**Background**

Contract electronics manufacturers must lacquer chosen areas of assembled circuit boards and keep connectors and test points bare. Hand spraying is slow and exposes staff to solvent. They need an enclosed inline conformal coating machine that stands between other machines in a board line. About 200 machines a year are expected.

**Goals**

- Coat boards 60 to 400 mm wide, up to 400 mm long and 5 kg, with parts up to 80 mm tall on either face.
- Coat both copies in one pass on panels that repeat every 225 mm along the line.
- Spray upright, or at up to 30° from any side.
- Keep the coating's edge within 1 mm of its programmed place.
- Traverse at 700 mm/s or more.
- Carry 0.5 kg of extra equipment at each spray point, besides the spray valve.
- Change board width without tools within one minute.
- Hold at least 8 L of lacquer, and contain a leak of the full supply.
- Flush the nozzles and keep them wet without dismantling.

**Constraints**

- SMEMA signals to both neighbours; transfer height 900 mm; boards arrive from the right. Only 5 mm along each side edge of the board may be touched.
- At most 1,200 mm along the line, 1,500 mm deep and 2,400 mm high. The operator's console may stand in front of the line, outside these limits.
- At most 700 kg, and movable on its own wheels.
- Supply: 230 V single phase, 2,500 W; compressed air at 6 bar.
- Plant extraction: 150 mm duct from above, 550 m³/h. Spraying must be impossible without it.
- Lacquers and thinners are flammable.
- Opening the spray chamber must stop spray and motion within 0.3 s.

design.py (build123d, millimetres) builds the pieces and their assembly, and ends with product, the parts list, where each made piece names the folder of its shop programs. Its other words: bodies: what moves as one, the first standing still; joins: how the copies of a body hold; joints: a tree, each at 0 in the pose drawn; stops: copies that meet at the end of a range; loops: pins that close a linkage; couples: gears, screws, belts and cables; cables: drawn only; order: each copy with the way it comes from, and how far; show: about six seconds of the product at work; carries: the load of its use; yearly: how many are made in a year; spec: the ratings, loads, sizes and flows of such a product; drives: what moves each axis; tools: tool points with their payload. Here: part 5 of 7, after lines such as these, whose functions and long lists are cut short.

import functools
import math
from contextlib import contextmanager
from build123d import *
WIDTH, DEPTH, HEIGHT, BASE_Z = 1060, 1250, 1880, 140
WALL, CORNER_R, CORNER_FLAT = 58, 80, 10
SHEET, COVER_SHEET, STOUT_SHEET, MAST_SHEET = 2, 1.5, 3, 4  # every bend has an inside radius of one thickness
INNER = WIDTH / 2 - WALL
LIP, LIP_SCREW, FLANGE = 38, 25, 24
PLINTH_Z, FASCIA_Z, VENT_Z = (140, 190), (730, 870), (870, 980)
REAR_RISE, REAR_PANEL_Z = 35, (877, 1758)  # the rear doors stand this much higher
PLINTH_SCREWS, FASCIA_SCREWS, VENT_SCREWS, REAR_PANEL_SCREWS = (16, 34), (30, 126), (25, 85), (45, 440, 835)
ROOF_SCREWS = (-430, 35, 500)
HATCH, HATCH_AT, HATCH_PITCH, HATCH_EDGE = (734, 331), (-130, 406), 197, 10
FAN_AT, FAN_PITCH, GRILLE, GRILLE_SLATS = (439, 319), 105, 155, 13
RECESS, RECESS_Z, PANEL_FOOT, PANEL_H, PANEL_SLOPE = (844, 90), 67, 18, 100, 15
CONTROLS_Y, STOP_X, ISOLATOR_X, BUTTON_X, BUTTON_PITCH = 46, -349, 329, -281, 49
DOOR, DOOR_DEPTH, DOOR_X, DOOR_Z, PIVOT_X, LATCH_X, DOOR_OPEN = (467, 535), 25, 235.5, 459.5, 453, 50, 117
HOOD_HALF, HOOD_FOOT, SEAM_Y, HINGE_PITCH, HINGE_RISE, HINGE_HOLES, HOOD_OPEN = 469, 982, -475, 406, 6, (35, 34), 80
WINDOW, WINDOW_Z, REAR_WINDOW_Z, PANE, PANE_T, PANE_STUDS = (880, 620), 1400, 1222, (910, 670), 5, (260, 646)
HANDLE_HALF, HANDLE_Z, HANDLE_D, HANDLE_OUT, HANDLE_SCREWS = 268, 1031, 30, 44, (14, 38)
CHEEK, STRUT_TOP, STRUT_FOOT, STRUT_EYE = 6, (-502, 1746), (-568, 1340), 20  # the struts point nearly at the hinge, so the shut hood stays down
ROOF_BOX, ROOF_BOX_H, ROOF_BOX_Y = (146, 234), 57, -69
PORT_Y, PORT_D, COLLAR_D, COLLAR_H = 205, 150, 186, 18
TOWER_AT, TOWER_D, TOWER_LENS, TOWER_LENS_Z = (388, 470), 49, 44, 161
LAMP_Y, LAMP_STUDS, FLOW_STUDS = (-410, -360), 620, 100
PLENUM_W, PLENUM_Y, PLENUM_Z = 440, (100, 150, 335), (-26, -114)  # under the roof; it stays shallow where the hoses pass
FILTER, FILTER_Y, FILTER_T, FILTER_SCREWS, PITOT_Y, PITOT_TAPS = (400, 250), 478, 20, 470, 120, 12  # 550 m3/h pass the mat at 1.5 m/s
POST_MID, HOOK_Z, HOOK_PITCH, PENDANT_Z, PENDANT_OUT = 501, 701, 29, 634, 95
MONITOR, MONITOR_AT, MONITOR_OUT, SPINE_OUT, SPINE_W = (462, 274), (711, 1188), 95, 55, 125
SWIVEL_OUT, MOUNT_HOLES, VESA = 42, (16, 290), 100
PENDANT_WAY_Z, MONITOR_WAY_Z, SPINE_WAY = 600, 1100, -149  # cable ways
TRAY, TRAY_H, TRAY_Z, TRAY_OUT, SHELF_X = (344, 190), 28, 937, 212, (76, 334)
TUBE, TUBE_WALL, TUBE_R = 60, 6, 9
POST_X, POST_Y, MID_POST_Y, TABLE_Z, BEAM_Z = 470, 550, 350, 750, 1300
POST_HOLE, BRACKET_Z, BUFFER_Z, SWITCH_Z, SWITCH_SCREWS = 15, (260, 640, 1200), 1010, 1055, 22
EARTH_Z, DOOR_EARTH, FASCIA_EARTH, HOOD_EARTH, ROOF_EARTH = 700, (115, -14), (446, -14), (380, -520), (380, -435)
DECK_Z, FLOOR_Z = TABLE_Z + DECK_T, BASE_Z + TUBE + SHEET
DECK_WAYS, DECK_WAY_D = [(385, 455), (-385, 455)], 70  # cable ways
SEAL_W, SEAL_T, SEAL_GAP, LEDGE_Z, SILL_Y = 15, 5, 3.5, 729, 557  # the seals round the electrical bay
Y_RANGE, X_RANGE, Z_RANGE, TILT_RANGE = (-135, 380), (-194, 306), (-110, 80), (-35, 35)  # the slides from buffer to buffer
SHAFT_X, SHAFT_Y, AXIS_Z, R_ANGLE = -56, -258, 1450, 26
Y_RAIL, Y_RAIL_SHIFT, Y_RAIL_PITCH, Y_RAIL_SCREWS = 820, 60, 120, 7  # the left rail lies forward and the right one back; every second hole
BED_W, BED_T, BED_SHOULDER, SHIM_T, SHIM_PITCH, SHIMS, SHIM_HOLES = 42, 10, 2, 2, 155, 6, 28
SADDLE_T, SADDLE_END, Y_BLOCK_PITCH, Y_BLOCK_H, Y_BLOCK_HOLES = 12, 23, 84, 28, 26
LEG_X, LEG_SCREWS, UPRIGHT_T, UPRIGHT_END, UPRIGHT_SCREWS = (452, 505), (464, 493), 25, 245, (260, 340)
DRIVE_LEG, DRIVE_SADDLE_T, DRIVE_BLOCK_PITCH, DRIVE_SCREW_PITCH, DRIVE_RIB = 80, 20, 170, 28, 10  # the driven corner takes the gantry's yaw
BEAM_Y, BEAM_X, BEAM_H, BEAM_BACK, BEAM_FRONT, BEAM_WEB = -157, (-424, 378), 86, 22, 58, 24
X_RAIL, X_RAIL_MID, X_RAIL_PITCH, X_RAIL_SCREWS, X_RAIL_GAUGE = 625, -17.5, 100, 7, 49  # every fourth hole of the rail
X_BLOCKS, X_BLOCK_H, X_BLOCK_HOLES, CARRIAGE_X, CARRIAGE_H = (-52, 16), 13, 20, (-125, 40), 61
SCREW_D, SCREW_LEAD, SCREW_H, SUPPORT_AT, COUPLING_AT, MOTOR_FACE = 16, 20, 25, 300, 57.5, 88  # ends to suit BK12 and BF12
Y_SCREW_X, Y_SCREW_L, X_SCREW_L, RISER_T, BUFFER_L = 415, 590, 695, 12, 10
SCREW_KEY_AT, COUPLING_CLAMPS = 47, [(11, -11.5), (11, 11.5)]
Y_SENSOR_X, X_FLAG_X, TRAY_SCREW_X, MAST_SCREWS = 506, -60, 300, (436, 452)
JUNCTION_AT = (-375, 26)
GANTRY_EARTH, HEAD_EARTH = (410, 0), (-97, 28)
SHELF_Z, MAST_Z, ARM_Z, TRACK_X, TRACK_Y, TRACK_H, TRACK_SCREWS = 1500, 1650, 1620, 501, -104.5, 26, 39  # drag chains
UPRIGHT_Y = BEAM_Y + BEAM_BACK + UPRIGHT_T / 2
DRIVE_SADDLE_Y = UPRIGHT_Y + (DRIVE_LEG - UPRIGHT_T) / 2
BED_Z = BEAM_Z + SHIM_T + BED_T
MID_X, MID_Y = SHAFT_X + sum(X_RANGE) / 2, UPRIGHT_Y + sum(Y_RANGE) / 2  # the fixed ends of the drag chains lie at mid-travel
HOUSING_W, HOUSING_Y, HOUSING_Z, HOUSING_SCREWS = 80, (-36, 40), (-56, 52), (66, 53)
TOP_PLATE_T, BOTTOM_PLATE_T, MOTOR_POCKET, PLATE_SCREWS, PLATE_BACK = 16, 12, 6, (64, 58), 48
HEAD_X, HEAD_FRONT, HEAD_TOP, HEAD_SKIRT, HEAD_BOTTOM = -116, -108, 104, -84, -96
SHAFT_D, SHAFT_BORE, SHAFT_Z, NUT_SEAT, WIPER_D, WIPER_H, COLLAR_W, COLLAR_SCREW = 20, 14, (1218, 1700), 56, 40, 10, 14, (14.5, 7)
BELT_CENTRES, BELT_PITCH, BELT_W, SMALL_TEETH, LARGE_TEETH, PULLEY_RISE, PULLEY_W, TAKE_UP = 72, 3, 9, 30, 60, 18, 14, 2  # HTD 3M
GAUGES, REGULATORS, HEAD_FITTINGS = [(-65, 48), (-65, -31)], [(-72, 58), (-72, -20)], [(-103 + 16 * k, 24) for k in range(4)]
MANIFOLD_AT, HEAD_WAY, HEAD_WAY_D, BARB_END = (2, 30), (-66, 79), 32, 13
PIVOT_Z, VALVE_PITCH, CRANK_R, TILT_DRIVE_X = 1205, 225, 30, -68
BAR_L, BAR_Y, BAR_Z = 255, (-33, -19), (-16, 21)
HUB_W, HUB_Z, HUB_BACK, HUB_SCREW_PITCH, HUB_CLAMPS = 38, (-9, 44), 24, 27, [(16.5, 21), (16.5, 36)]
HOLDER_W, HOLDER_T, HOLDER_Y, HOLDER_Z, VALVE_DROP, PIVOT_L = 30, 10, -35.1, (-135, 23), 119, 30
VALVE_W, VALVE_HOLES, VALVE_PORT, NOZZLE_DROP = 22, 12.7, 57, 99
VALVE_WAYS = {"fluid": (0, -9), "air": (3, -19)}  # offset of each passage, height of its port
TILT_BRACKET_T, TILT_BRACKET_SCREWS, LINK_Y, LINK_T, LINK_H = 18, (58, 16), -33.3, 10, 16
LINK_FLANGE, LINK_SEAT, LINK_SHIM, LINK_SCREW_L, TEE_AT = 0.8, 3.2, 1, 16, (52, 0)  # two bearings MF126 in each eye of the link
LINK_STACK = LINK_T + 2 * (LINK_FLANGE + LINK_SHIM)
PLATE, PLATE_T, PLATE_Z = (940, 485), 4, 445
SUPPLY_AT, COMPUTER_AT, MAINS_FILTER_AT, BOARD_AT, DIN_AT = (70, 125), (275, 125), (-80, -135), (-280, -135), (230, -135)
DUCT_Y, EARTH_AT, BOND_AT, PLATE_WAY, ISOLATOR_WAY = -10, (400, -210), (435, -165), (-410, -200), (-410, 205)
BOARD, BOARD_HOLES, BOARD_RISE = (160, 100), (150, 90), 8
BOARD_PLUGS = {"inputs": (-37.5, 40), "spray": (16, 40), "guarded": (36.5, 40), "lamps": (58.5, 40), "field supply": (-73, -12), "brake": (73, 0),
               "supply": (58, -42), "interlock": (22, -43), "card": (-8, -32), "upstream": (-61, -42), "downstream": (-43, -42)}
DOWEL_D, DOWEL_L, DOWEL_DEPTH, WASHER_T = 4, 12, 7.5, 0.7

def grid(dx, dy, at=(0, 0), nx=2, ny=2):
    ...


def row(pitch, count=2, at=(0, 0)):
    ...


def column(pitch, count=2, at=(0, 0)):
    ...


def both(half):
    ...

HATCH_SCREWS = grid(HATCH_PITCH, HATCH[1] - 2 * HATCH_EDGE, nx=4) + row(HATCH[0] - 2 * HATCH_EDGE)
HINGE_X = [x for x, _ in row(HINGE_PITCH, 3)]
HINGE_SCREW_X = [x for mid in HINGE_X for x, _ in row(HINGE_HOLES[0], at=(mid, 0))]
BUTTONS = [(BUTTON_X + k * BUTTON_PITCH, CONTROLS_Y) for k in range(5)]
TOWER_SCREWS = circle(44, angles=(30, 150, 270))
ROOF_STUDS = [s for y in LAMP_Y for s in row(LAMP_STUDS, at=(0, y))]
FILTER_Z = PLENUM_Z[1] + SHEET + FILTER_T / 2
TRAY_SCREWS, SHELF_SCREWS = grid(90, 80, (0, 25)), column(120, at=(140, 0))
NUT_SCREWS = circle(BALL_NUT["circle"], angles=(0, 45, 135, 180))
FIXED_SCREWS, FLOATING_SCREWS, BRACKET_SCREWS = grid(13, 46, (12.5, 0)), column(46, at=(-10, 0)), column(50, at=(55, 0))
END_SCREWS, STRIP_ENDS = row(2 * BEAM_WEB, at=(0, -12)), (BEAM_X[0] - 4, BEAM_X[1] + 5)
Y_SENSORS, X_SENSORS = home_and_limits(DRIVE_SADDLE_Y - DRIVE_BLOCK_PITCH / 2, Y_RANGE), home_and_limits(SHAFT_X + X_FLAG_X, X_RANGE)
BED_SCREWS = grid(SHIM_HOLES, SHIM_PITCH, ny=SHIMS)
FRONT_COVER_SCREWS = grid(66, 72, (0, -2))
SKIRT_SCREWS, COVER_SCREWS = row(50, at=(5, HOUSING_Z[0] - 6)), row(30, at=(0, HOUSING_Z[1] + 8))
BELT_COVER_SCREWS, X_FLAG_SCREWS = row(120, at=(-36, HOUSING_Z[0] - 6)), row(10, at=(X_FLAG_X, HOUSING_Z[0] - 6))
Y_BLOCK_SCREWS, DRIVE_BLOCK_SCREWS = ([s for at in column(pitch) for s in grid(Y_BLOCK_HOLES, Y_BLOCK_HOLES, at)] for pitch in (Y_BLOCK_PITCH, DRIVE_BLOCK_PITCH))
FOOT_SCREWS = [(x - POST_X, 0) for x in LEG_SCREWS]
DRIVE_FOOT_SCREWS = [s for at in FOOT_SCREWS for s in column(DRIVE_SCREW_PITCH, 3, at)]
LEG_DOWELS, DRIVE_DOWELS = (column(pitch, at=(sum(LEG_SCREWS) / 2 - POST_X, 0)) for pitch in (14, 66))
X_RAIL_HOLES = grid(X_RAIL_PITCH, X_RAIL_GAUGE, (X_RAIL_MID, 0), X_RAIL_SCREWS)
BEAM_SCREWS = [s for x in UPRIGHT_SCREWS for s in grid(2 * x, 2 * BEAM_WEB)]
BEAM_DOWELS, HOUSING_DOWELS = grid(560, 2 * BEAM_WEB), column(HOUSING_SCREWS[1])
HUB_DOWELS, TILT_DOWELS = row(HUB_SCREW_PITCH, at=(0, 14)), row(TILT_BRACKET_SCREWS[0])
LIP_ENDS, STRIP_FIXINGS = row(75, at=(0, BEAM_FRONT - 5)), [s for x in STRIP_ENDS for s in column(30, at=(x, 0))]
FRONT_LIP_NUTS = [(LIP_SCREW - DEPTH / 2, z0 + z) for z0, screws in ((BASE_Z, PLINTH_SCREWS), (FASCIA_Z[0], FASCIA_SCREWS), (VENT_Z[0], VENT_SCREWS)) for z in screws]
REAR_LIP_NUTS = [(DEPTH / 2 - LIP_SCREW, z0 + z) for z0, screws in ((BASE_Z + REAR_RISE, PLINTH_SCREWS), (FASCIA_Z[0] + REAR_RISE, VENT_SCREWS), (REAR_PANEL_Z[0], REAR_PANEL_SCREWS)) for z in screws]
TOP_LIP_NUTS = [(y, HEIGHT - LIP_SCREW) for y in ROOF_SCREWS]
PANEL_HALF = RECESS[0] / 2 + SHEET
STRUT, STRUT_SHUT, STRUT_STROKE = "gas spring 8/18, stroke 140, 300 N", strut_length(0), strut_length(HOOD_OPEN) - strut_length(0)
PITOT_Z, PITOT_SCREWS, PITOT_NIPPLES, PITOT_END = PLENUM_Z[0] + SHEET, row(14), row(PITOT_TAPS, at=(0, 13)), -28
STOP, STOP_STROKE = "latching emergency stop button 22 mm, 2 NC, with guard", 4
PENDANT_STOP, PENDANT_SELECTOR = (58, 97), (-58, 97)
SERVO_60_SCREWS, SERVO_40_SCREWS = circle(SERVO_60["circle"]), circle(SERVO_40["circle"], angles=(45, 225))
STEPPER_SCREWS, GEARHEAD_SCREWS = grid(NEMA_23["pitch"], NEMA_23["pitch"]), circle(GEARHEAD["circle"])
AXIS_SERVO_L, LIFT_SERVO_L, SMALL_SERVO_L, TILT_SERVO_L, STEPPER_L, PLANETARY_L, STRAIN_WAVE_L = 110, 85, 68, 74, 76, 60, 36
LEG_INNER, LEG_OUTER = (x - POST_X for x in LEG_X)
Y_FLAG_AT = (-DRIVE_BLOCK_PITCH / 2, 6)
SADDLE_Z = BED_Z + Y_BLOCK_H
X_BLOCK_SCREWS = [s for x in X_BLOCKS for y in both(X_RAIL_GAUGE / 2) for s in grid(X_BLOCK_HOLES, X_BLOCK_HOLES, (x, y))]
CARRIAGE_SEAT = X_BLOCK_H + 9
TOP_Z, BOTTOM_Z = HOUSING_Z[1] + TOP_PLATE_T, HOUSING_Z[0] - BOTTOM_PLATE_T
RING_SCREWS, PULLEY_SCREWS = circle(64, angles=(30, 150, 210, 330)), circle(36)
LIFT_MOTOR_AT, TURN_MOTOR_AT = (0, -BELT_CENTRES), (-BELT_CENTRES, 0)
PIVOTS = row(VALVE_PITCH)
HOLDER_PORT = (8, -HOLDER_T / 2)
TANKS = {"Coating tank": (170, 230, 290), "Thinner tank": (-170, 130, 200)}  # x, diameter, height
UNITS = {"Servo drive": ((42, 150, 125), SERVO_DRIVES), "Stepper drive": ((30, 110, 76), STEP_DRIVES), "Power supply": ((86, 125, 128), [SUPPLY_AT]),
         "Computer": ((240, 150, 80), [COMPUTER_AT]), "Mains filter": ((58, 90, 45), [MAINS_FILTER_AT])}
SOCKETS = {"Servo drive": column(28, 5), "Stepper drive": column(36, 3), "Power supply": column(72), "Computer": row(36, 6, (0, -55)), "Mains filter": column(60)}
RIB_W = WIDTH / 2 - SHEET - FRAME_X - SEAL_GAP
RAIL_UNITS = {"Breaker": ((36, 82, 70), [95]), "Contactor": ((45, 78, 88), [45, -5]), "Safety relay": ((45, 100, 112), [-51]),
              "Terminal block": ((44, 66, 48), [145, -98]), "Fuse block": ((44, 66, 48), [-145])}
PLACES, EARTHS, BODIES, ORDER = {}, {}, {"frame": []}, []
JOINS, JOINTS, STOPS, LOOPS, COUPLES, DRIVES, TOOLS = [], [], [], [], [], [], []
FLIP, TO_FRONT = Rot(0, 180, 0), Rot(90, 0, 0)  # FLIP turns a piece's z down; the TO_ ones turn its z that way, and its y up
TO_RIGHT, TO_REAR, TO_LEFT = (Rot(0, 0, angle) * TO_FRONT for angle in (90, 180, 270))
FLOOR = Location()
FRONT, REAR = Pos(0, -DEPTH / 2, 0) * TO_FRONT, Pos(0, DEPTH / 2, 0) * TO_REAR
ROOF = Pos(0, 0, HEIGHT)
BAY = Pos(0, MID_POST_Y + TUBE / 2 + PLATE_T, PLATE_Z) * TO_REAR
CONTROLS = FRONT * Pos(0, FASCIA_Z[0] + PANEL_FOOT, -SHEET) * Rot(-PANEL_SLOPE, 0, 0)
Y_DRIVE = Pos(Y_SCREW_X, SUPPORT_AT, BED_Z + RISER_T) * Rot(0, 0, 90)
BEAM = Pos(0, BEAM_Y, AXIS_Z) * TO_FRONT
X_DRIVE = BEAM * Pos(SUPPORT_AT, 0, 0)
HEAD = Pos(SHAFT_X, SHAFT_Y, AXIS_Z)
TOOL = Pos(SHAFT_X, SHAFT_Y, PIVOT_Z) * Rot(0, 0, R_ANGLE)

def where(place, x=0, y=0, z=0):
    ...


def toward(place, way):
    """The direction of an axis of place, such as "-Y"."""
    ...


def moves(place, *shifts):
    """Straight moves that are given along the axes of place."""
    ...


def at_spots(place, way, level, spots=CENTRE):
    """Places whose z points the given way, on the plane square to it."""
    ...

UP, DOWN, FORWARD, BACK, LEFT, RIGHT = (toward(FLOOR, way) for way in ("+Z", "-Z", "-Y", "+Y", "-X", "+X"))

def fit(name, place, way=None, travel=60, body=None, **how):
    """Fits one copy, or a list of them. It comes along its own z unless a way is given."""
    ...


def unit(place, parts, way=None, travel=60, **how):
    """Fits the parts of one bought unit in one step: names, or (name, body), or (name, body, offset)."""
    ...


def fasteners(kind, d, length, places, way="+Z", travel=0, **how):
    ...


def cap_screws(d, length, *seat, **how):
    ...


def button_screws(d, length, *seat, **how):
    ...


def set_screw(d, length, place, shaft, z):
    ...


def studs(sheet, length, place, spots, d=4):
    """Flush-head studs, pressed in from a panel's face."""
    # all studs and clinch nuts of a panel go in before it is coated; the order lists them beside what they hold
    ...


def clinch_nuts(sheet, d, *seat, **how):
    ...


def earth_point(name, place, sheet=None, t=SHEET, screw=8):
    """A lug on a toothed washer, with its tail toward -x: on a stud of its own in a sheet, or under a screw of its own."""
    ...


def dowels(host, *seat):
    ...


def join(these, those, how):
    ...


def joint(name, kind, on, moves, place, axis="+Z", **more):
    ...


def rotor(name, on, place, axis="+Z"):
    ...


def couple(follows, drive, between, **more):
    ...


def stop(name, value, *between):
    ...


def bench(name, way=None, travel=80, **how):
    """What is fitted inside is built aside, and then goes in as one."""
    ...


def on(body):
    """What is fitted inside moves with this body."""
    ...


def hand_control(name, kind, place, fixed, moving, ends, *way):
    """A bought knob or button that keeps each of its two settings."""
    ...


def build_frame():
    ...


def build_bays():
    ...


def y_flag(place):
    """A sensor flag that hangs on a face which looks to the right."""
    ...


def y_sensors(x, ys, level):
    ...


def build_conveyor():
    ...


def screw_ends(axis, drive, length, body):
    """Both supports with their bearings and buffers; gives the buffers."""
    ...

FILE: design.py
def axis_motor(axis, drive):
    line, turning = drive * Pos(0, 0, SCREW_H), f"{axis} screw"
    hubs, place = line * Pos(COUPLING_AT, 0, 0) * TO_RIGHT * Rot(0, 0, 90), line * Pos(MOTOR_FACE, 0, 0) * TO_LEFT
    fit("Screw key", line, toward(line, "+Y"), 12, turning)
    clamp = fit("Servo coupling", hubs, body=turning)
    motor = unit(place, ["Axis motor", ("Axis rotor", turning, Rot(0, 0, 90))], toward(drive, "+X"), 40)
    cap_screws(5, 16, place, "-Z", -7, SERVO_60_SCREWS)
    cap_screws(4, 12, hubs, "+X", 4, COUPLING_CLAMPS, body=turning)
    join(clamp, [f"{axis} screw-1", motor[1]], "clamp")
    couple(turning, axis, [f"{axis} screw-1", f"{axis} nut-1"], ratio=-360 / SCREW_LEAD, unit=True)
    DRIVES.append({"joint": axis, "by": motor, "rated": 360, "peak": 500 if axis == "Y" else 1070, "speed": 800})  # 1.27 N m on a lead of 20 at 90 %; a torque limit spares the gantry's driven corner


def build_y_axis():
    """From here to the tool, every screw without a lock nut is set with medium thread locker, as are the conveyor's set screws and idler screws."""
    for side, plate, middle, pitch in ((-1, "Rail bed", UPRIGHT_Y, Y_BLOCK_PITCH), (1, "Drive bed", DRIVE_SADDLE_Y, DRIVE_BLOCK_PITCH)):
        bed = Pos(side * POST_X, side * Y_RAIL_SHIFT, BED_Z - BED_T)
        fit("Bed shim", at_spots(bed, "+Z", -SHIM_T, column(SHIM_PITCH, SHIMS)))
        fit(plate, bed)
        cap_screws(5, 12, bed, "+Z", BED_T - 5.5, BED_SCREWS)
        rail = bed * Pos(0, 0, BED_T) * Rot(0, 0, 90)
        fit("Y rail", rail)
        cap_screws(4, 16, rail, "+Z", 9.7, row(Y_RAIL_PITCH, Y_RAIL_SCREWS))
        for y in both(pitch / 2):
            fit("Y block", rail * Pos(middle - side * Y_RAIL_SHIFT + y, 0, 0), BACK, 700, "gantry")
    y_sensors(Y_SENSOR_X, Y_SENSORS, BED_Z)
    fit("Motor bracket", Y_DRIVE)
    cap_screws(6, 20, Y_DRIVE, "+Z", 0, BRACKET_SCREWS)
    fit("Support riser", Y_DRIVE * Pos(-Y_SCREW_L, 0, 0))
    with on("gantry"):
        saddle = Pos(-POST_X, UPRIGHT_Y, SADDLE_Z) * Rot(0, 0, 180)
        with bench("left upright", UP):
            dowels(fit("Left upright", Pos(-POST_X, UPRIGHT_Y, AXIS_Z)), saddle, "-Z", SADDLE_T, LEG_DOWELS)
            fit("Saddle", saddle, DOWN)
            cap_screws(6, 16, saddle, "-Z", 6.5, FOOT_SCREWS)
        cap_screws(4, 12, saddle, "+Z", 7, Y_BLOCK_SCREWS)
        saddle = Pos(POST_X, DRIVE_SADDLE_Y, SADDLE_Z)
        with bench("drive upright", UP):
            dowels(fit("Drive upright", Pos(POST_X, UPRIGHT_Y, AXIS_Z)), saddle, "-Z", DRIVE_SADDLE_T, DRIVE_DOWELS)
            fit("Drive saddle", saddle, DOWN)
            cap_screws(8, 25, saddle, "-Z", 8.5, DRIVE_FOOT_SCREWS)
            y_flag(saddle * Pos(LEG_OUTER, *Y_FLAG_AT))
            flange = UPRIGHT_Y - UPRIGHT_T / 2 - SUPPORT_AT
            unit(Y_DRIVE * Pos(0, 0, SCREW_H), [("Y screw", "Y screw"), ("Y nut", None, Pos(flange, 0, 0))], FORWARD, 520)
            cap_screws(5, 20, Y_DRIVE * Pos(0, 0, SCREW_H), "-X", flange - 10, NUT_SCREWS)
            buffers = screw_ends("Y", Y_DRIVE, Y_SCREW_L, "frame")
        cap_screws(4, 12, saddle, "+Z", 7, DRIVE_BLOCK_SCREWS, travel=30)
    cap_screws(6, 50, Y_DRIVE, "+Z", 31, FIXED_SCREWS + [(x - Y_SCREW_L, y) for x, y in FLOATING_SCREWS])
    joint("Y", "slide", "frame", "gantry", Pos(POST_X, UPRIGHT_Y, BED_Z + 10), "+Y", range=list(Y_RANGE))
    for end, buffer in zip(Y_RANGE, buffers):
        stop("Y", end, "Y nut-1", buffer)
    axis_motor("Y", Y_DRIVE)


def chain_bracket(place, sheet):
    fit("Chain bracket", place, travel=30)
    button_screws(3, 10, place, "-Z", -sheet, column(TRACK_SCREWS))

def build_x_axis():
    carriage = BEAM * Pos(SHAFT_X, 0, 0)
    joint("X", "slide", "gantry", "head", carriage * Pos(0, X_RAIL_GAUGE / 2, 5), "+X", range=list(X_RANGE))
    with on("gantry"):
        with bench("beam", FORWARD):
            dowels(fit("X beam", BEAM), BEAM, "-Z", -BEAM_BACK, BEAM_DOWELS)
            fit("X rail", at_spots(BEAM, "+Z", 0, column(X_RAIL_GAUGE, at=(X_RAIL_MID, 0))), travel=70)
            cap_screws(3, 10, BEAM, "+Z", 4.5, X_RAIL_HOLES)
            with bench("carriage", LEFT, 800), on("head"):
                fit("X carriage", carriage)
                fit("X block", at_spots(carriage, "+Z", 0, [(x, y) for x in X_BLOCKS for y in both(X_RAIL_GAUGE / 2)]), BACK)
                cap_screws(3, 12, carriage, "+Z", CARRIAGE_SEAT, X_BLOCK_SCREWS)
                unit(X_DRIVE * Pos(0, 0, SCREW_H), [("X screw", "X screw"), ("X nut", None, Pos(SHAFT_X + CARRIAGE_X[0] - SUPPORT_AT, 0, 0))], LEFT, 560)
                cap_screws(5, 20, carriage * Pos(0, 0, SCREW_H), "-X", CARRIAGE_X[0] - 10, NUT_SCREWS)
            for end, moving, buffer in zip(X_RANGE, ("X nut-1", "X carriage-1"), screw_ends("X", X_DRIVE, X_SCREW_L, "gantry")):
                stop("X", end, moving, buffer)
            cap_screws(6, 40, X_DRIVE, "+Z", 31, FIXED_SCREWS + [(x - X_SCREW_L, y) for x, y in FLOATING_SCREWS])
            fit("End plate", BEAM * Pos(STRIP_ENDS[0], 0, 0), LEFT)
            cap_screws(5, 16, BEAM, "-X", BEAM_X[0] - 8, END_SCREWS)
            fit("Motor plate", BEAM * Pos(STRIP_ENDS[1], 0, 0), RIGHT)
            cap_screws(5, 20, BEAM, "+X", BEAM_X[1] + 10, END_SCREWS)
            cap_screws(4, 20, BEAM, "+X", BEAM_X[1] + 10, LIP_ENDS)
            axis_motor("X", X_DRIVE)
            fit("Cover strip", BEAM * Pos(0, 0, BEAM_FRONT), LEFT, 840)
            button_screws(3, 8, BEAM, "+Z", BEAM_FRONT, STRIP_FIXINGS)
            sensors = [(x, BEAM_FRONT - 6) for x in X_SENSORS]
            fit("Axis sensor", at_spots(BEAM, "-Y", -BEAM_H / 2, sensors))
            cap_screws(3, 10, BEAM, "-Y", -BEAM_H / 2 - 5, sensors)
        cap_screws(6, 30, BEAM, "-Z", -BEAM_BACK - 20, BEAM_SCREWS)
        tray = Pos(0, UPRIGHT_Y, AXIS_Z + BEAM_H / 2)
        with bench("cable tray", UP):
            clinch_nuts(fit("Cable tray", tray), 3, tray, "-Z", 0, row(60, at=JUNCTION_AT))
            chain_bracket(Pos(MID_X, TRACK_Y, AXIS_Z + BEAM_H / 2 + COVER_SHEET), COVER_SHEET)
        button_screws(4, 10, tray, "+Z", COVER_SHEET, row(2 * TRAY_SCREW_X))
        fit("Junction box", tray * Pos(*JUNCTION_AT, COVER_SHEET))
        button_screws(3, 8, tray, "+Z", COVER_SHEET + 5, row(60, at=JUNCTION_AT))
        earth_point("gantry", tray * Pos(*GANTRY_EARTH) * Rot(0, 0, -90), screw=12)
        fit("Cable mast", tray * Pos(POST_X, 0, 0))
        button_screws(4, 12, tray, "+Z", MAST_SHEET, [(x, 0) for x in MAST_SCREWS])
        chain_bracket(Pos(TRACK_X, UPRIGHT_Y, MAST_Z) * FLIP * Rot(0, 0, 90), MAST_SHEET)


def nut_drive(place, parts, wiper, body, travel):
    """A rotary nut in its ring, with its pulley and wiper; gives the copies."""
    copies = unit(place, parts, travel=travel)
    cap_screws(4, 16, place, "+Z", 6, RING_SCREWS)
    with on(body):
        pulley = fit("Nut pulley", place * Pos(0, 0, PULLEY_RISE), travel=180)
        cap_screws(4, 16, place, "+Z", PULLEY_RISE + 2, PULLEY_SCREWS, travel=180)
        wiper = join(fit(wiper, place * Pos(0, 0, PULLEY_RISE + PULLEY_W / 2), travel=180), pulley, "glue")
    return [*copies, pulley, wiper]


def geared_servo(name, place, parts, length, output, ratio, carrier):
    """A reducer and its servo; gives the motor's copies."""
    body = f"{name} rotor"
    with bench(f"{name} drive", toward(place, "-Z"), 40):
        _, hub, out = unit(place, [parts[0], (parts[1], body), (parts[2], output[1])])
        flange = place * Pos(0, 0, -length)
        motor = unit(flange, [parts[3], (parts[4], body)], toward(place, "-Z"))
        cap_screws(4, 12, flange, "-Z", -5, SERVO_40_SCREWS)
    rotor(body, carrier, place)
    couple(body, output[0], [hub, out], ratio=ratio, unit=True)
    return motor


def build_head():
    joint("R", "hinge", "head", "spline nut", HEAD * Pos(0, 0, BOTTOM_Z), range=[-180 - R_ANGLE, 180 - R_ANGLE])
    joint("Z", "slide", "spline nut", "shaft", HEAD * Pos(0, 0, BOTTOM_Z), range=list(Z_RANGE), after={"Y": 60, "X": -40})  # tilted nozzles need the last 40; upright ones then dip between the rails
    with on("head"):
        dowels("X carriage-1", HEAD, "-Y", HOUSING_Y[1], HOUSING_DOWELS)
        fit("Head housing", HEAD, FORWARD)
        cap_screws(5, 70, HEAD, "-Y", HOUSING_Y[1] - 60, grid(*HOUSING_SCREWS))
        fit("Housing cover", HEAD * Pos(0, HOUSING_Y[0], 0), FORWARD)
        button_screws(3, 8, HEAD, "-Y", HOUSING_Y[0] - SHEET, FRONT_COVER_SCREWS)
        fit("Top plate", HEAD)
        cap_screws(5, 20, HEAD, "+Z", HOUSING_Z[1] + 10, grid(*PLATE_SCREWS))
        fit("Bottom plate", HEAD, DOWN)
        cap_screws(5, 16, HEAD, "-Z", HOUSING_Z[0] - 6, grid(*PLATE_SCREWS), travel=40)
        earth_point("head", HEAD * Pos(*HEAD_EARTH, HOUSING_Z[0]) * Rot(0, 0, 180), screw=12)
        upper, lower = HEAD * Pos(0, 0, TOP_Z), HEAD * Pos(0, 0, BOTTOM_Z) * FLIP
        _, nut, shaft, lift_wheel, high_wiper = nut_drive(upper, ["Nut ring", ("Screw nut", "screw nut"), ("Spline shaft", "shaft", Pos(0, 0, SHAFT_Z[0] - AXIS_Z - TOP_Z))], "Upper wiper", "screw nut", 320)
        *_, turn_wheel, low_wiper = nut_drive(lower, ["Spline nut ring", ("Spline nut", "spline nut")], "Lower wiper", "spline nut", 220)
        rotor("screw nut", "head", upper)
        couple("screw nut", "Z", [nut, shaft], ratio=-360 / SCREW_LEAD, unit=True)

        place = HEAD * Pos(*LIFT_MOTOR_AT, HOUSING_Z[1] + MOTOR_POCKET) * Rot(0, 0, 90)
        motor = unit(place, ["Lift motor", ("Lift rotor", "Z rotor", Rot(0, 0, 90))], DOWN, 40)
        cap_screws(5, 25, place, "-Z", -7, SERVO_60_SCREWS, travel=110)
        fit("Motor nut", at_spots(place, "+Z", TOP_PLATE_T - MOTOR_POCKET, SERVO_60_SCREWS))
        rotor("Z rotor", "head", place)
        with on("Z rotor"):
            place = upper * Pos(*LIFT_MOTOR_AT, PULLEY_RISE) * Rot(0, 0, 180)
            pinion = fit("Lift pulley", place)
            set_screw(4, 5, place, 14.2, -11.5)  # on the key
        belt = fit("Head belt", upper * Pos(0, 0, PULLEY_RISE) * Rot(0, 0, -90), in_place="wound")  # slipped on, then tensioned by the motor's slots
        couple("Z rotor", "screw nut", [pinion, lift_wheel], belt=belt)
        DRIVES.append({"joint": "Z", "by": motor, "rated": 360, "peak": 1070, "speed": 300, "brake": True, "with": "R"})  # 0.64 N m, 2:1, lead 20

        place = HEAD * Pos(*TURN_MOTOR_AT, HOUSING_Z[0]) * FLIP * Rot(0, 0, 180)
        rotor("R pinion", "head", place)
        motor = geared_servo("R", place, ["Planetary case", "Sun shaft", "Planet carrier", "Small motor", "Small rotor"], PLANETARY_L, ("R pinion", "R pinion"), 25, "head")
        cap_screws(4, 12, place, "+Z", 5, GEARHEAD_SCREWS, travel=45)
        with on("R pinion"):
            place = HEAD * Pos(*TURN_MOTOR_AT, BOTTOM_Z - PULLEY_RISE) * FLIP * Rot(0, 0, 180)
            pinion = fit("Small pulley", place)
            set_screw(4, 6, place, 7, -11.5)  # on the flat
        belt = fit("Head belt", lower * Pos(0, 0, PULLEY_RISE), in_place="wound")  # slipped on, then tensioned by the reducer's slots
        couple("R pinion", "R", [pinion, turn_wheel], belt=belt)
        DRIVES.append({"joint": "R", "by": motor, "rated": 2.9, "peak": 4.3, "speed": 360})  # 3000 rpm, 25:1 and 2:1; the drive holds the torque to what the belt bears

        fit("Belt cover", HEAD * Pos(0, 0, HEAD_BOTTOM) * FLIP, DOWN, 190)
        button_screws(3, 8, HEAD, "+Y", PLATE_BACK + COVER_SHEET, BELT_COVER_SCREWS)
        flag = HEAD * Pos(X_FLAG_X, PLATE_BACK + COVER_SHEET, HOUSING_Z[0] - 6) * TO_REAR
        fit("X flag", flag)
        button_screws(3, 10, flag, "+Z", SHEET, row(10))
        with bench("head cover", UP, 250):
            cover = fit("Head cover", HEAD * Pos(0, 0, HEAD_TOP))
            join(fit("Head grommet", at_spots(HEAD, "+Y", HOUSING_Y[1] + COVER_SHEET, [HEAD_WAY])), cover, "snap")
            fit("Bulkhead fitting", at_spots(HEAD, "+Z", HEAD_TOP, HEAD_FITTINGS))
            fit("Fitting nut", at_spots(HEAD, "-Z", HEAD_TOP - COVER_SHEET, HEAD_FITTINGS))
            fit("Regulator", at_spots(HEAD, "-X", HEAD_X + COVER_SHEET, REGULATORS), RIGHT)
            fit("Switch nut", at_spots(HEAD, "-X", HEAD_X, REGULATORS))
            join(fit("Pressure gauge", at_spots(HEAD, "-Y", HEAD_FRONT, GAUGES)), cover, "snap")
            fit("Valve manifold", at_spots(HEAD, "+X", HEAD_X + COVER_SHEET, [MANIFOLD_AT]))
            button_screws(3, 8, HEAD, "-X", HEAD_X, column(60, at=MANIFOLD_AT))
        button_screws(3, 8, HEAD, "-X", HEAD_X, SKIRT_SCREWS)
        fit("Cable arm", HEAD * Pos(0, HOUSING_Y[1] + COVER_SHEET, COVER_SCREWS[0][1]), UP)
        button_screws(4, 12, HEAD, "+Y", HOUSING_Y[1] + COVER_SHEET + MAST_SHEET, COVER_SCREWS)
        chain_bracket(Pos(SHAFT_X, TRACK_Y, ARM_Z) * FLIP, MAST_SHEET)
    with on("shaft"):
        for end, wiper, z, way in ((Z_RANGE[0], high_wiper, HEAD_TOP + WIPER_H, UP), (Z_RANGE[1], low_wiper, HEAD_BOTTOM - WIPER_H - COLLAR_W, DOWN)):
            place = HEAD * Pos(0, 0, z - end) * Rot(0, 0, 180 + R_ANGLE)
            stop("Z", end, join(fit("Stop collar", place, way), shaft, "clamp"), wiper)
            cap_screws(4, 12, place, "+X", 4, [COLLAR_SCREW])
        join(fit("Shaft cap", Pos(SHAFT_X, SHAFT_Y, SHAFT_Z[1])), shaft, "press")


def build_tool():
    front, back = BAR_Y
    drive = TOOL * Pos(TILT_DRIVE_X, back + TILT_BRACKET_T, 0) * TO_FRONT * Rot(0, 0, 180)
    crank_pin = TOOL * Pos(TILT_DRIVE_X, HOLDER_Y + LINK_STACK, -CRANK_R) * TO_FRONT
    joint("tilt", "hinge", "shaft", "crank", drive, range=list(TILT_RANGE))
    rotor("tie link", "crank", crank_pin)
    pivots = {name: TOOL * Pos(x, HOLDER_Y, 0) for name, (x, _) in zip(("left", "right"), PIVOTS)}
    with on("shaft"):
        with bench("tool", DOWN, 40):  # from between the shaft's end and the front clamp
            bar = fit("Crossbar", TOOL)
            dowels(bar, TOOL, "+Y", back, HUB_DOWELS + [(TILT_DRIVE_X + x, z) for x, z in TILT_DOWELS])
            for (name, pivot), side in zip(pivots.items(), (-1, 1)):
                body, pin = f"{name} holder", pivot * TO_REAR
                rings = ["Pivot outer ring", ("Pivot inner ring", body)]
                unit(pin * Pos(0, 0, front - HOLDER_Y) * FLIP, rings)
                fit("Bearing spacer", pin * Pos(0, 0, front - HOLDER_Y + 3.9), body=body)
                unit(pin * Pos(0, 0, back - HOLDER_Y), rings)
                with on(body):
                    outward, valve = "+X" if side > 0 else "-X", pivot * Pos(0, -HOLDER_T - VALVE_W / 2, -VALVE_DROP)
                    with bench(body, toward(TOOL, "-Y")):
                        fit(body.capitalize(), pivot)
                        fit("Pivot screw", pivot * Pos(0, PIVOT_L + 0.1 - HOLDER_T, 0) * TO_FRONT)
                        fit("Pivot shim", pin)
                        fit("Straight fitting", pivot * Pos(side * HOLDER_PORT[0], HOLDER_PORT[1], HOLDER_Z[1]))
                        fit("Elbow fitting", at_spots(pivot, outward, side * HOLDER_W / 2, [(HOLDER_PORT[1], 0)])[0] * Rot(0, 0, 180))
                    fit("Bearing spacer", pin * Pos(0, 0, back - HOLDER_Y + 1.1))
                    fit("Pivot nut", pin * Pos(0, 0, back - HOLDER_Y + 7.3))  # it clamps holder, inner rings and spacers as one
                    with bench(f"{name} valve", toward(TOOL, "-Y")):
                        nozzle = unit(valve * Rot(0, 0, 90 - 90 * side), ["Valve body", "Valve cylinder", "Valve adjuster"])[0]
                        fit("Elbow fitting", at_spots(valve, outward, side * VALVE_W / 2, [(0, VALVE_PORT)]))
                        for fitting, (_, z) in zip(("Fluid elbow", "Elbow fitting"), VALVE_WAYS.values()):
                            fit(fitting, at_spots(valve, outward, side * VALVE_W / 2, [(0, z)])[0] * Rot(0, 0, -90 * side))
                    cap_screws(4, 30, valve, "-Y", -VALVE_W / 2, row(VALVE_HOLES))
                rotor(body, "shaft", pivot, "-Y")
                LOOPS.append({"between": ["tie link", body], "at": where(pivot, z=-CRANK_R), "axis": toward(TOOL, "-Y")})
                TOOLS.append({"on": nozzle, "at": where(valve, z=-NOZZLE_DROP), "payload_kg": 0.5})
            with bench("tilt unit", toward(TOOL, "+Y")):
                fit("Tilt bracket", TOOL * Pos(TILT_DRIVE_X, back, 0) * TO_REAR)
                motor = geared_servo("tilt", drive, ["Circular spline", "Wave generator", "Flexspline", "Tilt motor", "Tilt rotor"], STRAIN_WAVE_L, ("tilt", "crank"), -50, "shaft")
                cap_screws(4, 10, drive, "+Z", 3.5, GEARHEAD_SCREWS)
                with on("crank"):
                    fit("Tilt crank", TOOL * Pos(TILT_DRIVE_X, back + 1, 0), toward(TOOL, "-Y"))
                    set_screw(4, 5, drive * Rot(0, 0, 180), 10.4, 13)  # on the key
            cap_screws(4, 25, drive, "-Z", 0, grid(*TILT_BRACKET_SCREWS))
            pins = {"crank": crank_pin, **{f"{name} holder": pivot * Pos(0, 0, -CRANK_R) * TO_REAR for name, pivot in pivots.items()}}
            with bench("tie link", toward(TOOL, "-Z"), 130), on("tie link"):
                link = fit("Tie link", TOOL * Pos(0, LINK_Y, -CRANK_R))
                for body, pin in pins.items():
                    rings, near = ["Link outer ring", ("Link inner ring", body)], pin * Pos(0, 0, LINK_SHIM + LINK_FLANGE)
                    join(unit(near * FLIP, rings)[0], link, "press")
                    fit("Link spacer", near * Pos(0, 0, LINK_SEAT), body=body)
                    join(unit(near * Pos(0, 0, LINK_T), rings)[0], link, "press")
                    for seat in (pin * Pos(0, 0, LINK_SHIM) * FLIP, pin * Pos(0, 0, LINK_STACK - LINK_SHIM)):
                        fit("Link shim", seat, body=body)
            for body, pin in pins.items():
                fit("Shoulder screw", pin * Pos(0, 0, LINK_STACK - LINK_SCREW_L - 0.1), travel=30, body=body)
            tee = TOOL * Pos(TEE_AT[0], back, TEE_AT[1])
            fit("Fluid tee", tee, toward(TOOL, "+Y"))
            cap_screws(4, 16, tee, "+Y", 9)
            hub = fit("Tool hub", TOOL, toward(TOOL, "+Y"))
            join(fit("Hub bush", TOOL * Pos(0, 0, HUB_Z[0]) * FLIP), hub, "press")
            cap_screws(5, 16, TOOL, "-Y", back - 8, row(HUB_SCREW_PITCH))
        cap_screws(5, 25, TOOL, "+X", HUB_W / 2 - 6, HUB_CLAMPS)
    join(hub, "Spline shaft-1", "clamp")
    DRIVES.append({"joint": "tilt", "by": motor, "rated": 3.5, "peak": 8.3, "speed": 180})  # the reducer's ratings


def build_walls():
    for name, side, face in (("Left", -1, Pos(-WIDTH / 2, 0, 0) * TO_LEFT), ("Right", 1, Pos(WIDTH / 2, 0, 0) * TO_RIGHT)):
        inward = toward(face, "-Z")
        hatch, fan = (face * Pos(side * y, z) for y, z in (HATCH_AT, FAN_AT))
        lugs = {way: (FLOOR, way, sy * (POST_Y + TUBE / 2), [(side * (POST_X - POST_HOLE), z) for z in BRACKET_Z]) for way, sy in (("-Y", -1), ("+Y", 1))}
        with bench(f"{name.lower()} wall", toward(face, "+Z"), 120):
            wall = fit(f"{name} wall", face)
            for spots, out in ((FRONT_LIP_NUTS, (0, 40, 0)), (REAR_LIP_NUTS, (0, -40, 0)), (TOP_LIP_NUTS, (0, 0, -40))):
                clinch_nuts(wall, 4, FLOOR, "+X" if side > 0 else "-X", side * (INNER + SHEET), spots, path=moves(FLOOR, (10 * side, 0, 0), out))
            for end, turn in ((1, 0), (-1, 90)):
                join(fit("Wall corner", face * Pos(end * (DEPTH / 2 - CORNER_R), HEIGHT - CORNER_R) * Rot(0, 0, turn), inward, 80), wall, "weld")  # TIG, ground flush
            inside = side * (WIDTH / 2 - SHEET)
            join(fit("Wall ledge", Pos(inside, 0, LEDGE_Z) * Rot(0, 90 - 90 * side, 0), path=[[0, -50, 0], [-80 * side, 0, 0]]), wall, "weld")  # TIG stitches, sealed between
            join(fit("Wall rib", Pos(inside - side * RIB_W / 2, MID_POST_Y, 0), inward, 80), wall, "weld")
            frame = join(fit("Hatch frame", hatch * Pos(0, 0, -SHEET), inward, 80), wall, "weld")  # spot welds
            clinch_nuts(frame, 3, hatch, "-Z", -2 * SHEET, HATCH_SCREWS)
            for way, seat in lugs.items():
                join(fit("Wall bracket", [p * Rot(0, 0, 0 if (side > 0) == (way == "-Y") else 180) for p in at_spots(*seat)], inward, 80), wall, "weld")
            clinch_nuts(wall, 5, FRONT, "-Z", -SHEET, row(HOOK_PITCH, at=(side * POST_MID, HOOK_Z)))
            if side < 0:
                fit("Gland", FRONT * Pos(-POST_MID, PENDANT_WAY_Z))
                fit("Gland nut", FRONT * Pos(-POST_MID, PENDANT_WAY_Z, -SHEET) * FLIP)
            else:
                join(fit("Cable shelf", face * Pos(0, SHELF_Z, -SHEET), inward, 80), wall, "weld")
                chain_bracket(Pos(TRACK_X, MID_Y, SHELF_Z + SHEET) * Rot(0, 0, 90), SHEET)
                clinch_nuts(wall, 5, FRONT, "-Z", -SHEET, grid(*MOUNT_HOLES, (POST_MID, MONITOR_AT[1])))
            fit("Fan grille", fan)
            fit("Fan", fan * Pos(0, 0, -SHEET), inward)
            cap_screws(4, 10, fan, "-Z", -SHEET - 4, grid(FAN_PITCH, FAN_PITCH))
        for seat in lugs.values():
            fit("Toothed washer", [p * Pos(0, 0, STOUT_SHEET) for p in at_spots(*seat)], travel=15)  # they earth the wall
            fasteners("Cap screw", 6, 10, [p * Pos(0, 0, STOUT_SHEET + WASHER_T) for p in at_spots(*seat)])
        fit("Hatch", hatch)
        button_screws(3, 6, hatch, "+Z", 0, HATCH_SCREWS)


def strip_screws(place, heights):
    """The paint is masked under their heads, so that they earth the panel. A ball-end key reaches those of the plinths from below."""
    for way, side in (("+X", -1), ("-X", 1)):
        button_screws(4, 8, place, way, side * (INNER - SHEET), [(y, -LIP_SCREW) for y in heights], path=moves(place, (-35 * side, 0, 0), (0, 0, -10)))


def door_bushes(sheet, place, way, level):
    join(fit("Door bush", at_spots(place, way, level, row(2 * PIVOT_X, at=(0, -DOOR_DEPTH / 2)))), sheet, "snap")


def glaze(sheet, place, pane):
    spots = grid(*PANE_STUDS, nx=4)
    studs(sheet, 15, place, spots)
    fit(pane, place * Pos(0, 0, -SHEET), toward(place, "-Z"))
    fit("Pane strip", at_spots(place, "+Z", -SHEET - PANE_T, column(PANE_STUDS[1])), toward(place, "-Z"))
    fit("Stud nut", at_spots(place, "-Z", -2 * SHEET - PANE_T, spots))


def build_doors(end, face, mullion):
    for hand, side in (("left", -1), ("right", 1)):
        name, catch = f"{end} {hand} door", f"{end} {hand} latch"
        place = face * Pos(side * DOOR_X, DOOR_Z) * Rot(0, 0, 90 - 90 * side)
        lock = place * Pos(LATCH_X - DOOR_X, 0, 0)
        with bench(name, path=[[0, 0, 12], [80 * v for v in toward(face, "+Z")]]), on(name):
            door = fit("Door", place)
            for way, level in (("+Y", DOOR[1] / 2), ("-Y", -DOOR[1] / 2)):
                join(fit("Door pin", at_spots(place, way, level, [(PIVOT_X - DOOR_X, -DOOR_DEPTH / 2)])), door, "weld")  # TIG
            upper = at_spots(place, "-Y" if side > 0 else "+Y", side * (DOOR[1] / 2 - SHEET), [DOOR_EARTH])[0]
            earth_point(name, upper * Rot(0, 0, 90 + 90 * side), door)
            latch = unit(lock, ["Latch", ("Latch cam", catch)], path=moves(lock, (0, 0, 20), (0, -17, 0), (0, 0, 40)))
            button_screws(4, 6, lock, "-Z", -SHEET, column(96))
        joint(name, "hinge", "frame", name, place * Pos(PIVOT_X - DOOR_X, 0, -DOOR_DEPTH / 2), "+Y", range=[0, DOOR_OPEN])
        joint(catch, "hinge", name, catch, lock, holds_by=latch)
        stop(name, 0, door, mullion)
        stop(name, DOOR_OPEN, door, "Right wall-1" if place.position.X > 0 else "Left wall-1")


def build_fronts():
    for end, face, plinth, rise, mullion in (("front", FRONT, "Plinth", 0, "Mullion-1"), ("rear", REAR, "Rear plinth", REAR_RISE, "Mullion-2")):
        out, raised = toward(face, "+Z"), face * Pos(0, rise, 0)
        with bench(plinth.lower(), out):
            door_bushes(fit(plinth, face * Pos(0, BASE_Z, 0)), raised, "+Y", PLINTH_Z[1])
        strip_screws(raised * Pos(0, BASE_Z, 0), PLINTH_SCREWS)
        build_doors(end, raised, mullion)
        lintel = raised * Pos(0, FASCIA_Z[0], 0)
        with bench("rear vent strip" if rise else "fascia", path=[[0, 0, 12], [120 * v for v in out]]):
            sheet = fit("Vent strip" if rise else "Fascia", lintel)
            if rise:
                join(fit("Rear sill", FLOOR, FORWARD), sheet, "weld")  # TIG stitches, sealed between
            else:
                build_controls(sheet)
            door_bushes(sheet, lintel, "-Y", 0)
        strip_screws(lintel, VENT_SCREWS if rise else FASCIA_SCREWS)
    fit("Vent strip", FRONT * Pos(0, VENT_Z[0], 0))
    strip_screws(FRONT * Pos(0, VENT_Z[0], 0), VENT_SCREWS)
    with bench("rear panel", BACK):
        glaze(fit("Rear panel", REAR * Pos(0, REAR_PANEL_Z[0], 0)), REAR * Pos(0, REAR_WINDOW_Z, 0), "Rear pane")
    strip_screws(REAR * Pos(0, REAR_PANEL_Z[0], 0), REAR_PANEL_SCREWS)


def build_controls(fascia):
    panel = join(fit("Control panel", CONTROLS, BACK), fascia, "weld")  # TIG stitches
    cheeks = at_spots(FRONT, "+Z", -SHEET, row(2 * PANEL_HALF + SHEET, at=(0, FASCIA_Z[0] + PANEL_FOOT)))
    join(fit("Panel cheek", cheeks, BACK), [panel, fascia], "weld")
    earth_point("fascia", at_spots(FRONT, "-Y", FASCIA_Z[1] - SHEET, [FASCIA_EARTH])[0], fascia)
    switches = [(STOP_X, CONTROLS_Y), (ISOLATOR_X, CONTROLS_Y)]
    hand_control("stop button", "slide", CONTROLS * Pos(*switches[0]), "Stop guard", "Stop mushroom", [-STOP_STROKE, 0])
    hand_control("isolator", "hinge", CONTROLS * Pos(*switches[1]), "Isolator", "Isolator knob", [0, 90])
    for spot in BUTTONS:
        unit(CONTROLS * Pos(*spot), ["Button", "Button cap"])
    fit("Button nut", at_spots(CONTROLS, "-Z", -SHEET, BUTTONS))
    fit("Switch nut", at_spots(CONTROLS, "-Z", -SHEET, switches[:1]))
    fit("Isolator housing", CONTROLS * Pos(*switches[1], -SHEET), toward(CONTROLS, "-Z"))


def build_roof():
    with bench("roof", UP, 150):
        roof = fit("Roof", ROOF)
        join(fit("Hinge bar", ROOF * Pos(0, SEAM_Y + HINGE_HOLES[1] / 2, -SHEET), DOWN), roof, "weld")  # TIG stitches
        join(fit("Exhaust collar", ROOF * Pos(0, PORT_Y, 0)), roof, "weld")
        clinch_nuts(roof, 4, ROOF, "-Y", DEPTH / 2 - SHEET, row(FILTER_SCREWS, at=(0, FILTER_Z)))
        with bench("plenum", DOWN, 130):
            plenum = join(fit("Plenum", ROOF), roof, "weld")  # TIG stitches, sealed between
            for side in (-1, 1):
                with bench(f"{'left' if side < 0 else 'right'} plenum cheek", [side, 0, 0]):
                    cheek = join(fit("Plenum cheek", ROOF * Pos(side * (PLENUM_W + SHEET) / 2, 0, 0)), [plenum, roof], "weld")
                    join(fit("Filter guide", ROOF * Pos(side * (PLENUM_W / 2 - 7), FILTER_Y, FILTER_Z + FILTER_T / 2 + 0.5)), cheek, "weld")
        lid = ROOF * Pos(0, ROOF_BOX_Y, ROOF_BOX_H)
        with bench("roof box", UP):
            box = join(fit("Roof box", lid), roof, "weld")
            studs(box, 12, lid, column(FLOW_STUDS))
        fit("Flow switch", lid * Pos(0, 0, -COVER_SHEET), DOWN, 80)
        fit("Stud nut", at_spots(lid, "-Z", -COVER_SHEET - 4, column(FLOW_STUDS)))
        studs(roof, 12, ROOF, ROOF_STUDS)
        earth_point("roof", ROOF * Pos(*ROOF_EARTH, -SHEET) * FLIP, roof)
        probe = ROOF * Pos(0, PITOT_Y, PITOT_Z)
        fit("Pitot probe", probe, path=[[0, 41, 0], [0, 0, 60]])
        button_screws(3, 8, probe, "-Z", -SHEET, PITOT_SCREWS)
        for name, y in zip(("White lamp", "Ultraviolet lamp"), LAMP_Y):
            fit(name, ROOF * Pos(0, y, -SHEET), DOWN)
        fit("Stud nut", at_spots(ROOF, "-Z", -SHEET - 4, ROOF_STUDS))
        tower = ROOF * Pos(*TOWER_AT)
        unit(tower, ["Tower", *[(f"{colour} lens", None, Pos(0, 0, TOWER_LENS_Z + k * TOWER_LENS)) for k, colour in enumerate(("Green", "Yellow", "Red"))]])
        button_screws(4, 12, tower, "+Z", 6, TOWER_SCREWS)
        fit("Stud nut", at_spots(tower, "-Z", -SHEET, TOWER_SCREWS))
    strip_screws(ROOF, ROOF_SCREWS)
    fit("Exhaust filter", ROOF * Pos(0, FILTER_Y, FILTER_Z), BACK, 300)
    button_screws(4, 8, ROOF, "+Y", DEPTH / 2 + 3, row(FILTER_SCREWS, at=(0, FILTER_Z)))

def build_hood():
    post_face, inboard = -POST_Y - TUBE / 2, POST_X - POST_HOLE
    buffers = fit("Hood buffer", at_spots(FLOOR, "-Y", post_face, row(2 * inboard, at=(0, BUFFER_Z))))
    fit("Hood switch", at_spots(FLOOR, "-Y", post_face, [(inboard, SWITCH_Z)]))
    cap_screws(6, 12, FLOOR, "-Y", post_face - 6, column(SWITCH_SCREWS, at=(inboard, SWITCH_Z)))
    lean = math.degrees(math.atan2(STRUT_FOOT[0] - STRUT_TOP[0], STRUT_TOP[1] - STRUT_FOOT[1]))
    struts = [(name, way, side * (HOOD_HALF - CHEEK), Pos(side * (HOOD_HALF - CHEEK - STRUT_EYE / 2), *STRUT_FOOT) * Rot(lean, 0, 0)) for name, side, way in (("left", -1, "+X"), ("right", 1, "-X"))]
    with bench("hood", path=[[0, -20, 0], [0, -200, 100]]), on("hood"):
        hood = fit("Hood", FRONT)
        cheeks = [join(fit("Hood cheek", FRONT * Pos(side * (HOOD_HALF - CHEEK / 2), 0, 0), [side, 0, 0]), hood, "weld") for side in (-1, 1)]  # TIG stitches
        join(fit("Hinge bar", ROOF * Pos(0, SEAM_Y - HINGE_HOLES[1] / 2, -SHEET), DOWN), hood, "weld")
        earth_point("hood", ROOF * Pos(*HOOD_EARTH, -SHEET) * FLIP, hood)
        glaze(hood, FRONT * Pos(0, WINDOW_Z, 0), "Pane")
        ends = [FRONT * Pos(side * HANDLE_HALF, HANDLE_Z, 0) * Rot(0, 0, 90 - 90 * side) for side in (-1, 1)]
        with bench("handle", FORWARD):
            bar = fit("Handle bar", FRONT * Pos(0, HANDLE_Z, HANDLE_OUT))
            for end in ends:
                join(bar, fit("Handle block", end, toward(end, "+X")), "glue")
        for end in ends:
            cap_screws(6, 12, end, "-Z", -SHEET, [(x, 0) for x in HANDLE_SCREWS])
        join(fit("Hood magnet", FRONT * Pos(inboard - 2, SWITCH_Z, -SHEET), BACK), hood, "glue")
        for name, way, face, foot in struts:
            strut = unit(foot, [("Strut rod", f"{name} strut rod"), ("Strut tube", f"{name} strut tube", Pos(0, 0, STRUT_SHUT))], toward(FLOOR, way))
            fit("Strut screw", at_spots(FLOOR, way, face, [STRUT_TOP]), travel=35)
    axis = ROOF * Pos(0, SEAM_Y, HINGE_RISE)
    for x in HINGE_X:
        unit(axis * Pos(x, 0, 0), ["Roof leaf", ("Hood leaf", "hood", Rot(0, 0, 180))])
    for body, y in zip(("hood", "frame"), both(HINGE_HOLES[1] / 2)):
        with on(body):
            button_screws(5, 12, axis, "+Z", -1, [(x, y) for x in HINGE_SCREW_X])
    joint("hood", "hinge", "frame", "hood", axis, "-X", range=[0, HOOD_OPEN], holds_by=["Strut tube-1", "Strut rod-1"])
    for name, way, face, foot in struts:
        rod, cylinder = f"{name} strut rod", f"{name} strut tube"
        fit("Strut screw", at_spots(FLOOR, way, face, [STRUT_FOOT]), path=[[110 * v for v in toward(FLOOR, way)], [0, 120, -330]])
        rotor(rod, "frame", foot, "+X")
        joint(cylinder, "slide", rod, cylinder, foot * Pos(0, 0, STRUT_SHUT / 2))
        LOOPS.append({"between": [cylinder, "hood"], "at": where(foot, z=STRUT_SHUT), "axis": RIGHT})
    stop("hood", 0, cheeks[0], buffers[0])
    stop("hood", HOOD_OPEN, *strut[::-1])


def build_consoles():
    hook = FRONT * Pos(-POST_MID, HOOK_Z, 0)
    fit("Pendant hook", hook)
    button_screws(5, 8, hook, "+Z", STOUT_SHEET, row(HOOK_PITCH))
    with on("pendant"):
        unit(FRONT * Pos(-POST_MID, PENDANT_Z, PENDANT_OUT), ["Pendant", "Pendant screen", "Pendant keypad", ("Pendant stop", None, Pos(*PENDANT_STOP)), ("Pendant selector", None, Pos(*PENDANT_SELECTOR))], UP)
    joint("pendant", "slide", "frame", "pendant", hook * Pos(0, -20, 26), "+Y", range=[0, 220], loose=True)
    mount = FRONT * Pos(POST_MID, MONITOR_AT[1], 0)
    arm = unit(mount, ["Arm rail", ("Arm", "console", Pos(0, 0, SWIVEL_OUT))])
    cap_screws(5, 12, mount, "+Z", 6, grid(*MOUNT_HOLES))
    joint("console", "hinge", "frame", "console", mount * Pos(0, 0, SWIVEL_OUT), "-Y", range=[0, 90], holds_by=arm)
    for end in (0, 90):
        stop("console", end, *arm[::-1])
    back, under = FRONT * Pos(*MONITOR_AT, SPINE_OUT), Pos(MONITOR_AT[0], -DEPTH / 2 - TRAY_OUT, TRAY_Z)
    with on("console"):
        with bench("console", FORWARD):
            spine = fit("Console spine", back)
            for side in (-1, 1):
                join(fit("Spine cheek", back * Pos(side * (SPINE_W - SHEET) / 2, 0, 0), [side, 0, 0]), spine, "weld")  # TIG
            with bench("keyboard tray", FORWARD, 150):
                tray = fit("Keyboard tray", under * FLIP)
                clinch_nuts(tray, 4, under, "+Z", SHEET, TRAY_SCREWS + SHELF_SCREWS)
            button_screws(4, 6, under, "-Z", -SHEET, TRAY_SCREWS)
            shelf = fit("Mouse shelf", under, DOWN)
            button_screws(4, 8, under, "-Z", -STOUT_SHEET, SHELF_SCREWS)
        unit(FRONT * Pos(*MONITOR_AT, MONITOR_OUT), ["Monitor", "Monitor panel"])
        cap_screws(4, 12, back, "-Z", -SHEET - 4, grid(VESA, VESA))
        join(fit("Keyboard", under * Pos(0, 0, SHEET)), tray, "rests")
        join(fit("Mouse", under * Pos(262, 12, 0)), shelf, "rests")


for stage in (build_frame, build_bays, build_conveyor, build_y_axis, build_x_axis, build_head, build_tool, build_walls, build_fronts, build_roof, build_hood, build_consoles):
    stage()


# ================================================================ cables and hoses
CABLES = []
POWER, SIGNAL, MAINS, EARTH, AIR, FLUID = "#1c1c1c rubber", "#2c3038 rubber", "black rubber", "#8ab020 plastic", "#33465c plastic", "#6a6c68 plastic"
LANE, GAP_X, HOSE_BOW = 6, WIDTH / 2 - 16, 67  # the pitch in a bundle; the way between frame and wall; the loop over the shaft
LAYERS = {1: 5.5, 0: -1.7, -1: -7.3}  # in the drag chains: power, signals, hoses and earth
DECK_LANES = {side: grid(7, 7, (x - 7 * side, y), 4, 5) for side, (x, y) in zip((1, -1), DECK_WAYS)}
RAIL_LANES = {side: [side * (POST_X - 16 + 7 * k) for k in range(6)] for side in (1, -1)}


def run(*corners, place=FLOOR, body="frame", r=0):
    """Corners of a line's way, in the coordinates of place; r is the radius of its bends, if that isn't the usual one."""
    return [(body, Vector(where(place, *corner)), r) for corner in corners]


def lane(way, *shift):
    """The way of one line of a bundle, from its shift at the start."""
    legs = [(b[1] - a[1]).normalized() for a, b in zip(way, way[1:])]
    shift, shifted = Vector(*shift), []
    for (body, spot, r), before, after in zip(way, legs[:1] + legs, legs + legs[-1:]):
        mitre = shift - before * (shift.dot(after) / (1 + before.dot(after)))
        shifted.append((body, spot + mitre, r))
        shift = mitre - after * mitre.dot(after)
    return shifted


def lay(d, finish, way):
    """Lays a line along its way, with bends of five diameters where there is room."""
    legs = [b[1] - a[1] for a, b in zip(way, way[1:])]
    room = [leg.length / (2 if 0 < k < len(legs) - 1 else 1) for k, leg in enumerate(legs)]
    points = [(*way[0][:2], legs[0])]
    for (body, spot, r), before, after, *rooms in zip(way[1:], legs, legs[1:], room, room[1:]):
        back = min((r or 5 * d) * math.tan(math.radians(before.get_angle(after) / 2)), *rooms)
        points += [(body, spot - before.normalized() * back, before), (body, spot + after.normalized() * back, after)]
    points.append((*way[-1][:2], legs[-1]))
    points = [a for a, b in zip(points, points[1:]) if (a[1] - b[1]).length > 0.5] + points[-1:]
    CABLES.append({"d": d, "finish": finish, "through": [[body, [round(v, 2) for v in spot], [round(v, 4) for v in leg.normalized()]] for body, spot, leg in points]})


def socket(name, copy, number):
    """The way out of a socket on the electrical plate."""
    (size, spots), (u, v) = UNITS[name], SOCKETS[name][number]
    return run(*[(spots[copy][0] + u, spots[copy][1] + v, size[2] + out) for out in (8, 44 + 8 * number)], place=BAY)


def terminal(name, copy, side, level):
    (width, height, depth), spots = RAIL_UNITS[name]
    return run(*[(DIN_AT[0] + spots[copy] + side * width / 4, DIN_AT[1] + level * (height / 4 + 11), z) for z in (depth - 18, 130)], place=BAY)


def board_plug(name, pin=0):
    """pin counts from the plug's middle."""
    return run(*[(BOARD_AT[0] + BOARD_PLUGS[name][0] + 3.5 * pin, BOARD_AT[1] + BOARD_PLUGS[name][1], z) for z in (BOARD_RISE + 10.7, 100)], place=BAY)


def through_duct(start, x):
    """From a socket into the wiring duct, and along it to x."""
    out, k = start[-1][1], len(CABLES)
    y, z = BAY.position.Y + 7 + 7 * (k // 4 % 4), PLATE_Z + DUCT_Y + 7 * (k % 4 - 1.5)
    return start + run((out.X, out.Y, z), (out.X, y, z), (x, y, z))


def wire(d, finish, start, end):
    """Joins two sockets of the plate: neighbours by a loop, the others through the duct."""
    if abs(start[-1][1].X - end[-1][1].X) < 80:
        y = max(start[-1][1].Y, end[-1][1].Y)
        lay(d, finish, start[:1] + run(*[(way[0][1].X, y, way[0][1].Z) for way in (start, end)]) + end[:1])
    else:
        lay(d, finish, through_duct(start, 0)[:-1] + through_duct(end, 0)[-2::-1])


def outgoing(d, finish, start, way):
    """From a socket of the plate up through the deck, where way begins."""
    out, hole, under = start[-1][1], way[0][1], TABLE_Z - TUBE - 12
    if out.Z < PLATE_Z:
        start = through_duct(start, math.copysign(430, hole.X))
        out = start[-1][1]
    lay(d, finish, start + run((out.X, out.Y, under), (hole.X, hole.Y, under)) + way)


def riser(side, height):
    """The next free lane of a deck grommet."""
    return run((*DECK_LANES[side].pop(), height))


def along_side(side, y):
    """Round the mid post, and forward on the side rail to y."""
    x = RAIL_LANES[side].pop()
    gap, z = grid(8, 8, (side * GAP_X, DECK_Z), 3)[len(RAIL_LANES[side])]
    return riser(side, DECK_Z + 30) + run((gap, MID_POST_Y + 75, z + 10), (gap, 280, z), (x, 150, TABLE_Z + 5), (x, y + 100, TABLE_Z + 5), (x, y, DECK_Z + 10))


def motor_plug(name, copy, size, length, number, body="frame", out=28):
    """The way into a motor's encoder socket (0) or power socket (1)."""
    return run(*[(0, size / 2 + 9 + y, 9 + 16 * number - length) for y in (out, 0)], place=PLACES[name][copy], body=body)


def drag_chain(fixed, moving, way, travel, bodies):
    """From the fixed bracket through the bend to the moving one."""
    fixed, moving, way = Vector(fixed), Vector(moving), Vector(way)
    r = (moving.Z - fixed.Z) / 2
    bend = fixed + way * ((moving - fixed).dot(way) / 2 + travel / 4 + 20 + r)
    return run(fixed - way * 15, fixed + way * 15, body=bodies[0]) + run(bend, bend + (0, 0, 2 * r), body=bodies[1], r=2 * r) + run(moving + way * 15, moving - way * 15, body=bodies[1])


def lug(name, body="frame"):
    """The way out of an earth lug."""
    return run((-18, 0, 3), (-35, 0, 3), place=EARTHS[name], body=body)


def wire_earth():
    def strap(fixed, moving, z):
        """It hangs in a loop down to z, which gives the hinge its slack."""
        lay(3, EARTH, fixed + [(body, Vector(spot.X, spot.Y, z), r) for body, spot, r in (fixed[-1], moving[-1])] + moving[::-1])
    lay(3, EARTH, terminal("Terminal block", 0, 1, -1) + run((-35, 0, 130), place=EARTHS["mains"]) + lug("mains")[::-1])
    for name in ("plate", "fascia"):
        start, end = lug(name), lug(f"{name} post")
        (x, _, z), (post_x, y, post_z) = start[-1][1], end[-1][1]
        lay(3, EARTH, start + run((x, y, z), (x, y, post_z) if z < post_z else (post_x, y, z)) + end[::-1])
    for door in [name for name in EARTHS if name.endswith("door")]:
        strap(lug(f"{door} post"), lug(door, door), EARTH_Z - 90)
    for name in TANKS:  # against static charge
        start, end = lug(name), lug(f"{name} deck")
        lay(3, EARTH, start + end[::-1])
    strap(lug("roof"), lug("hood", "hood"), HEIGHT - 65)
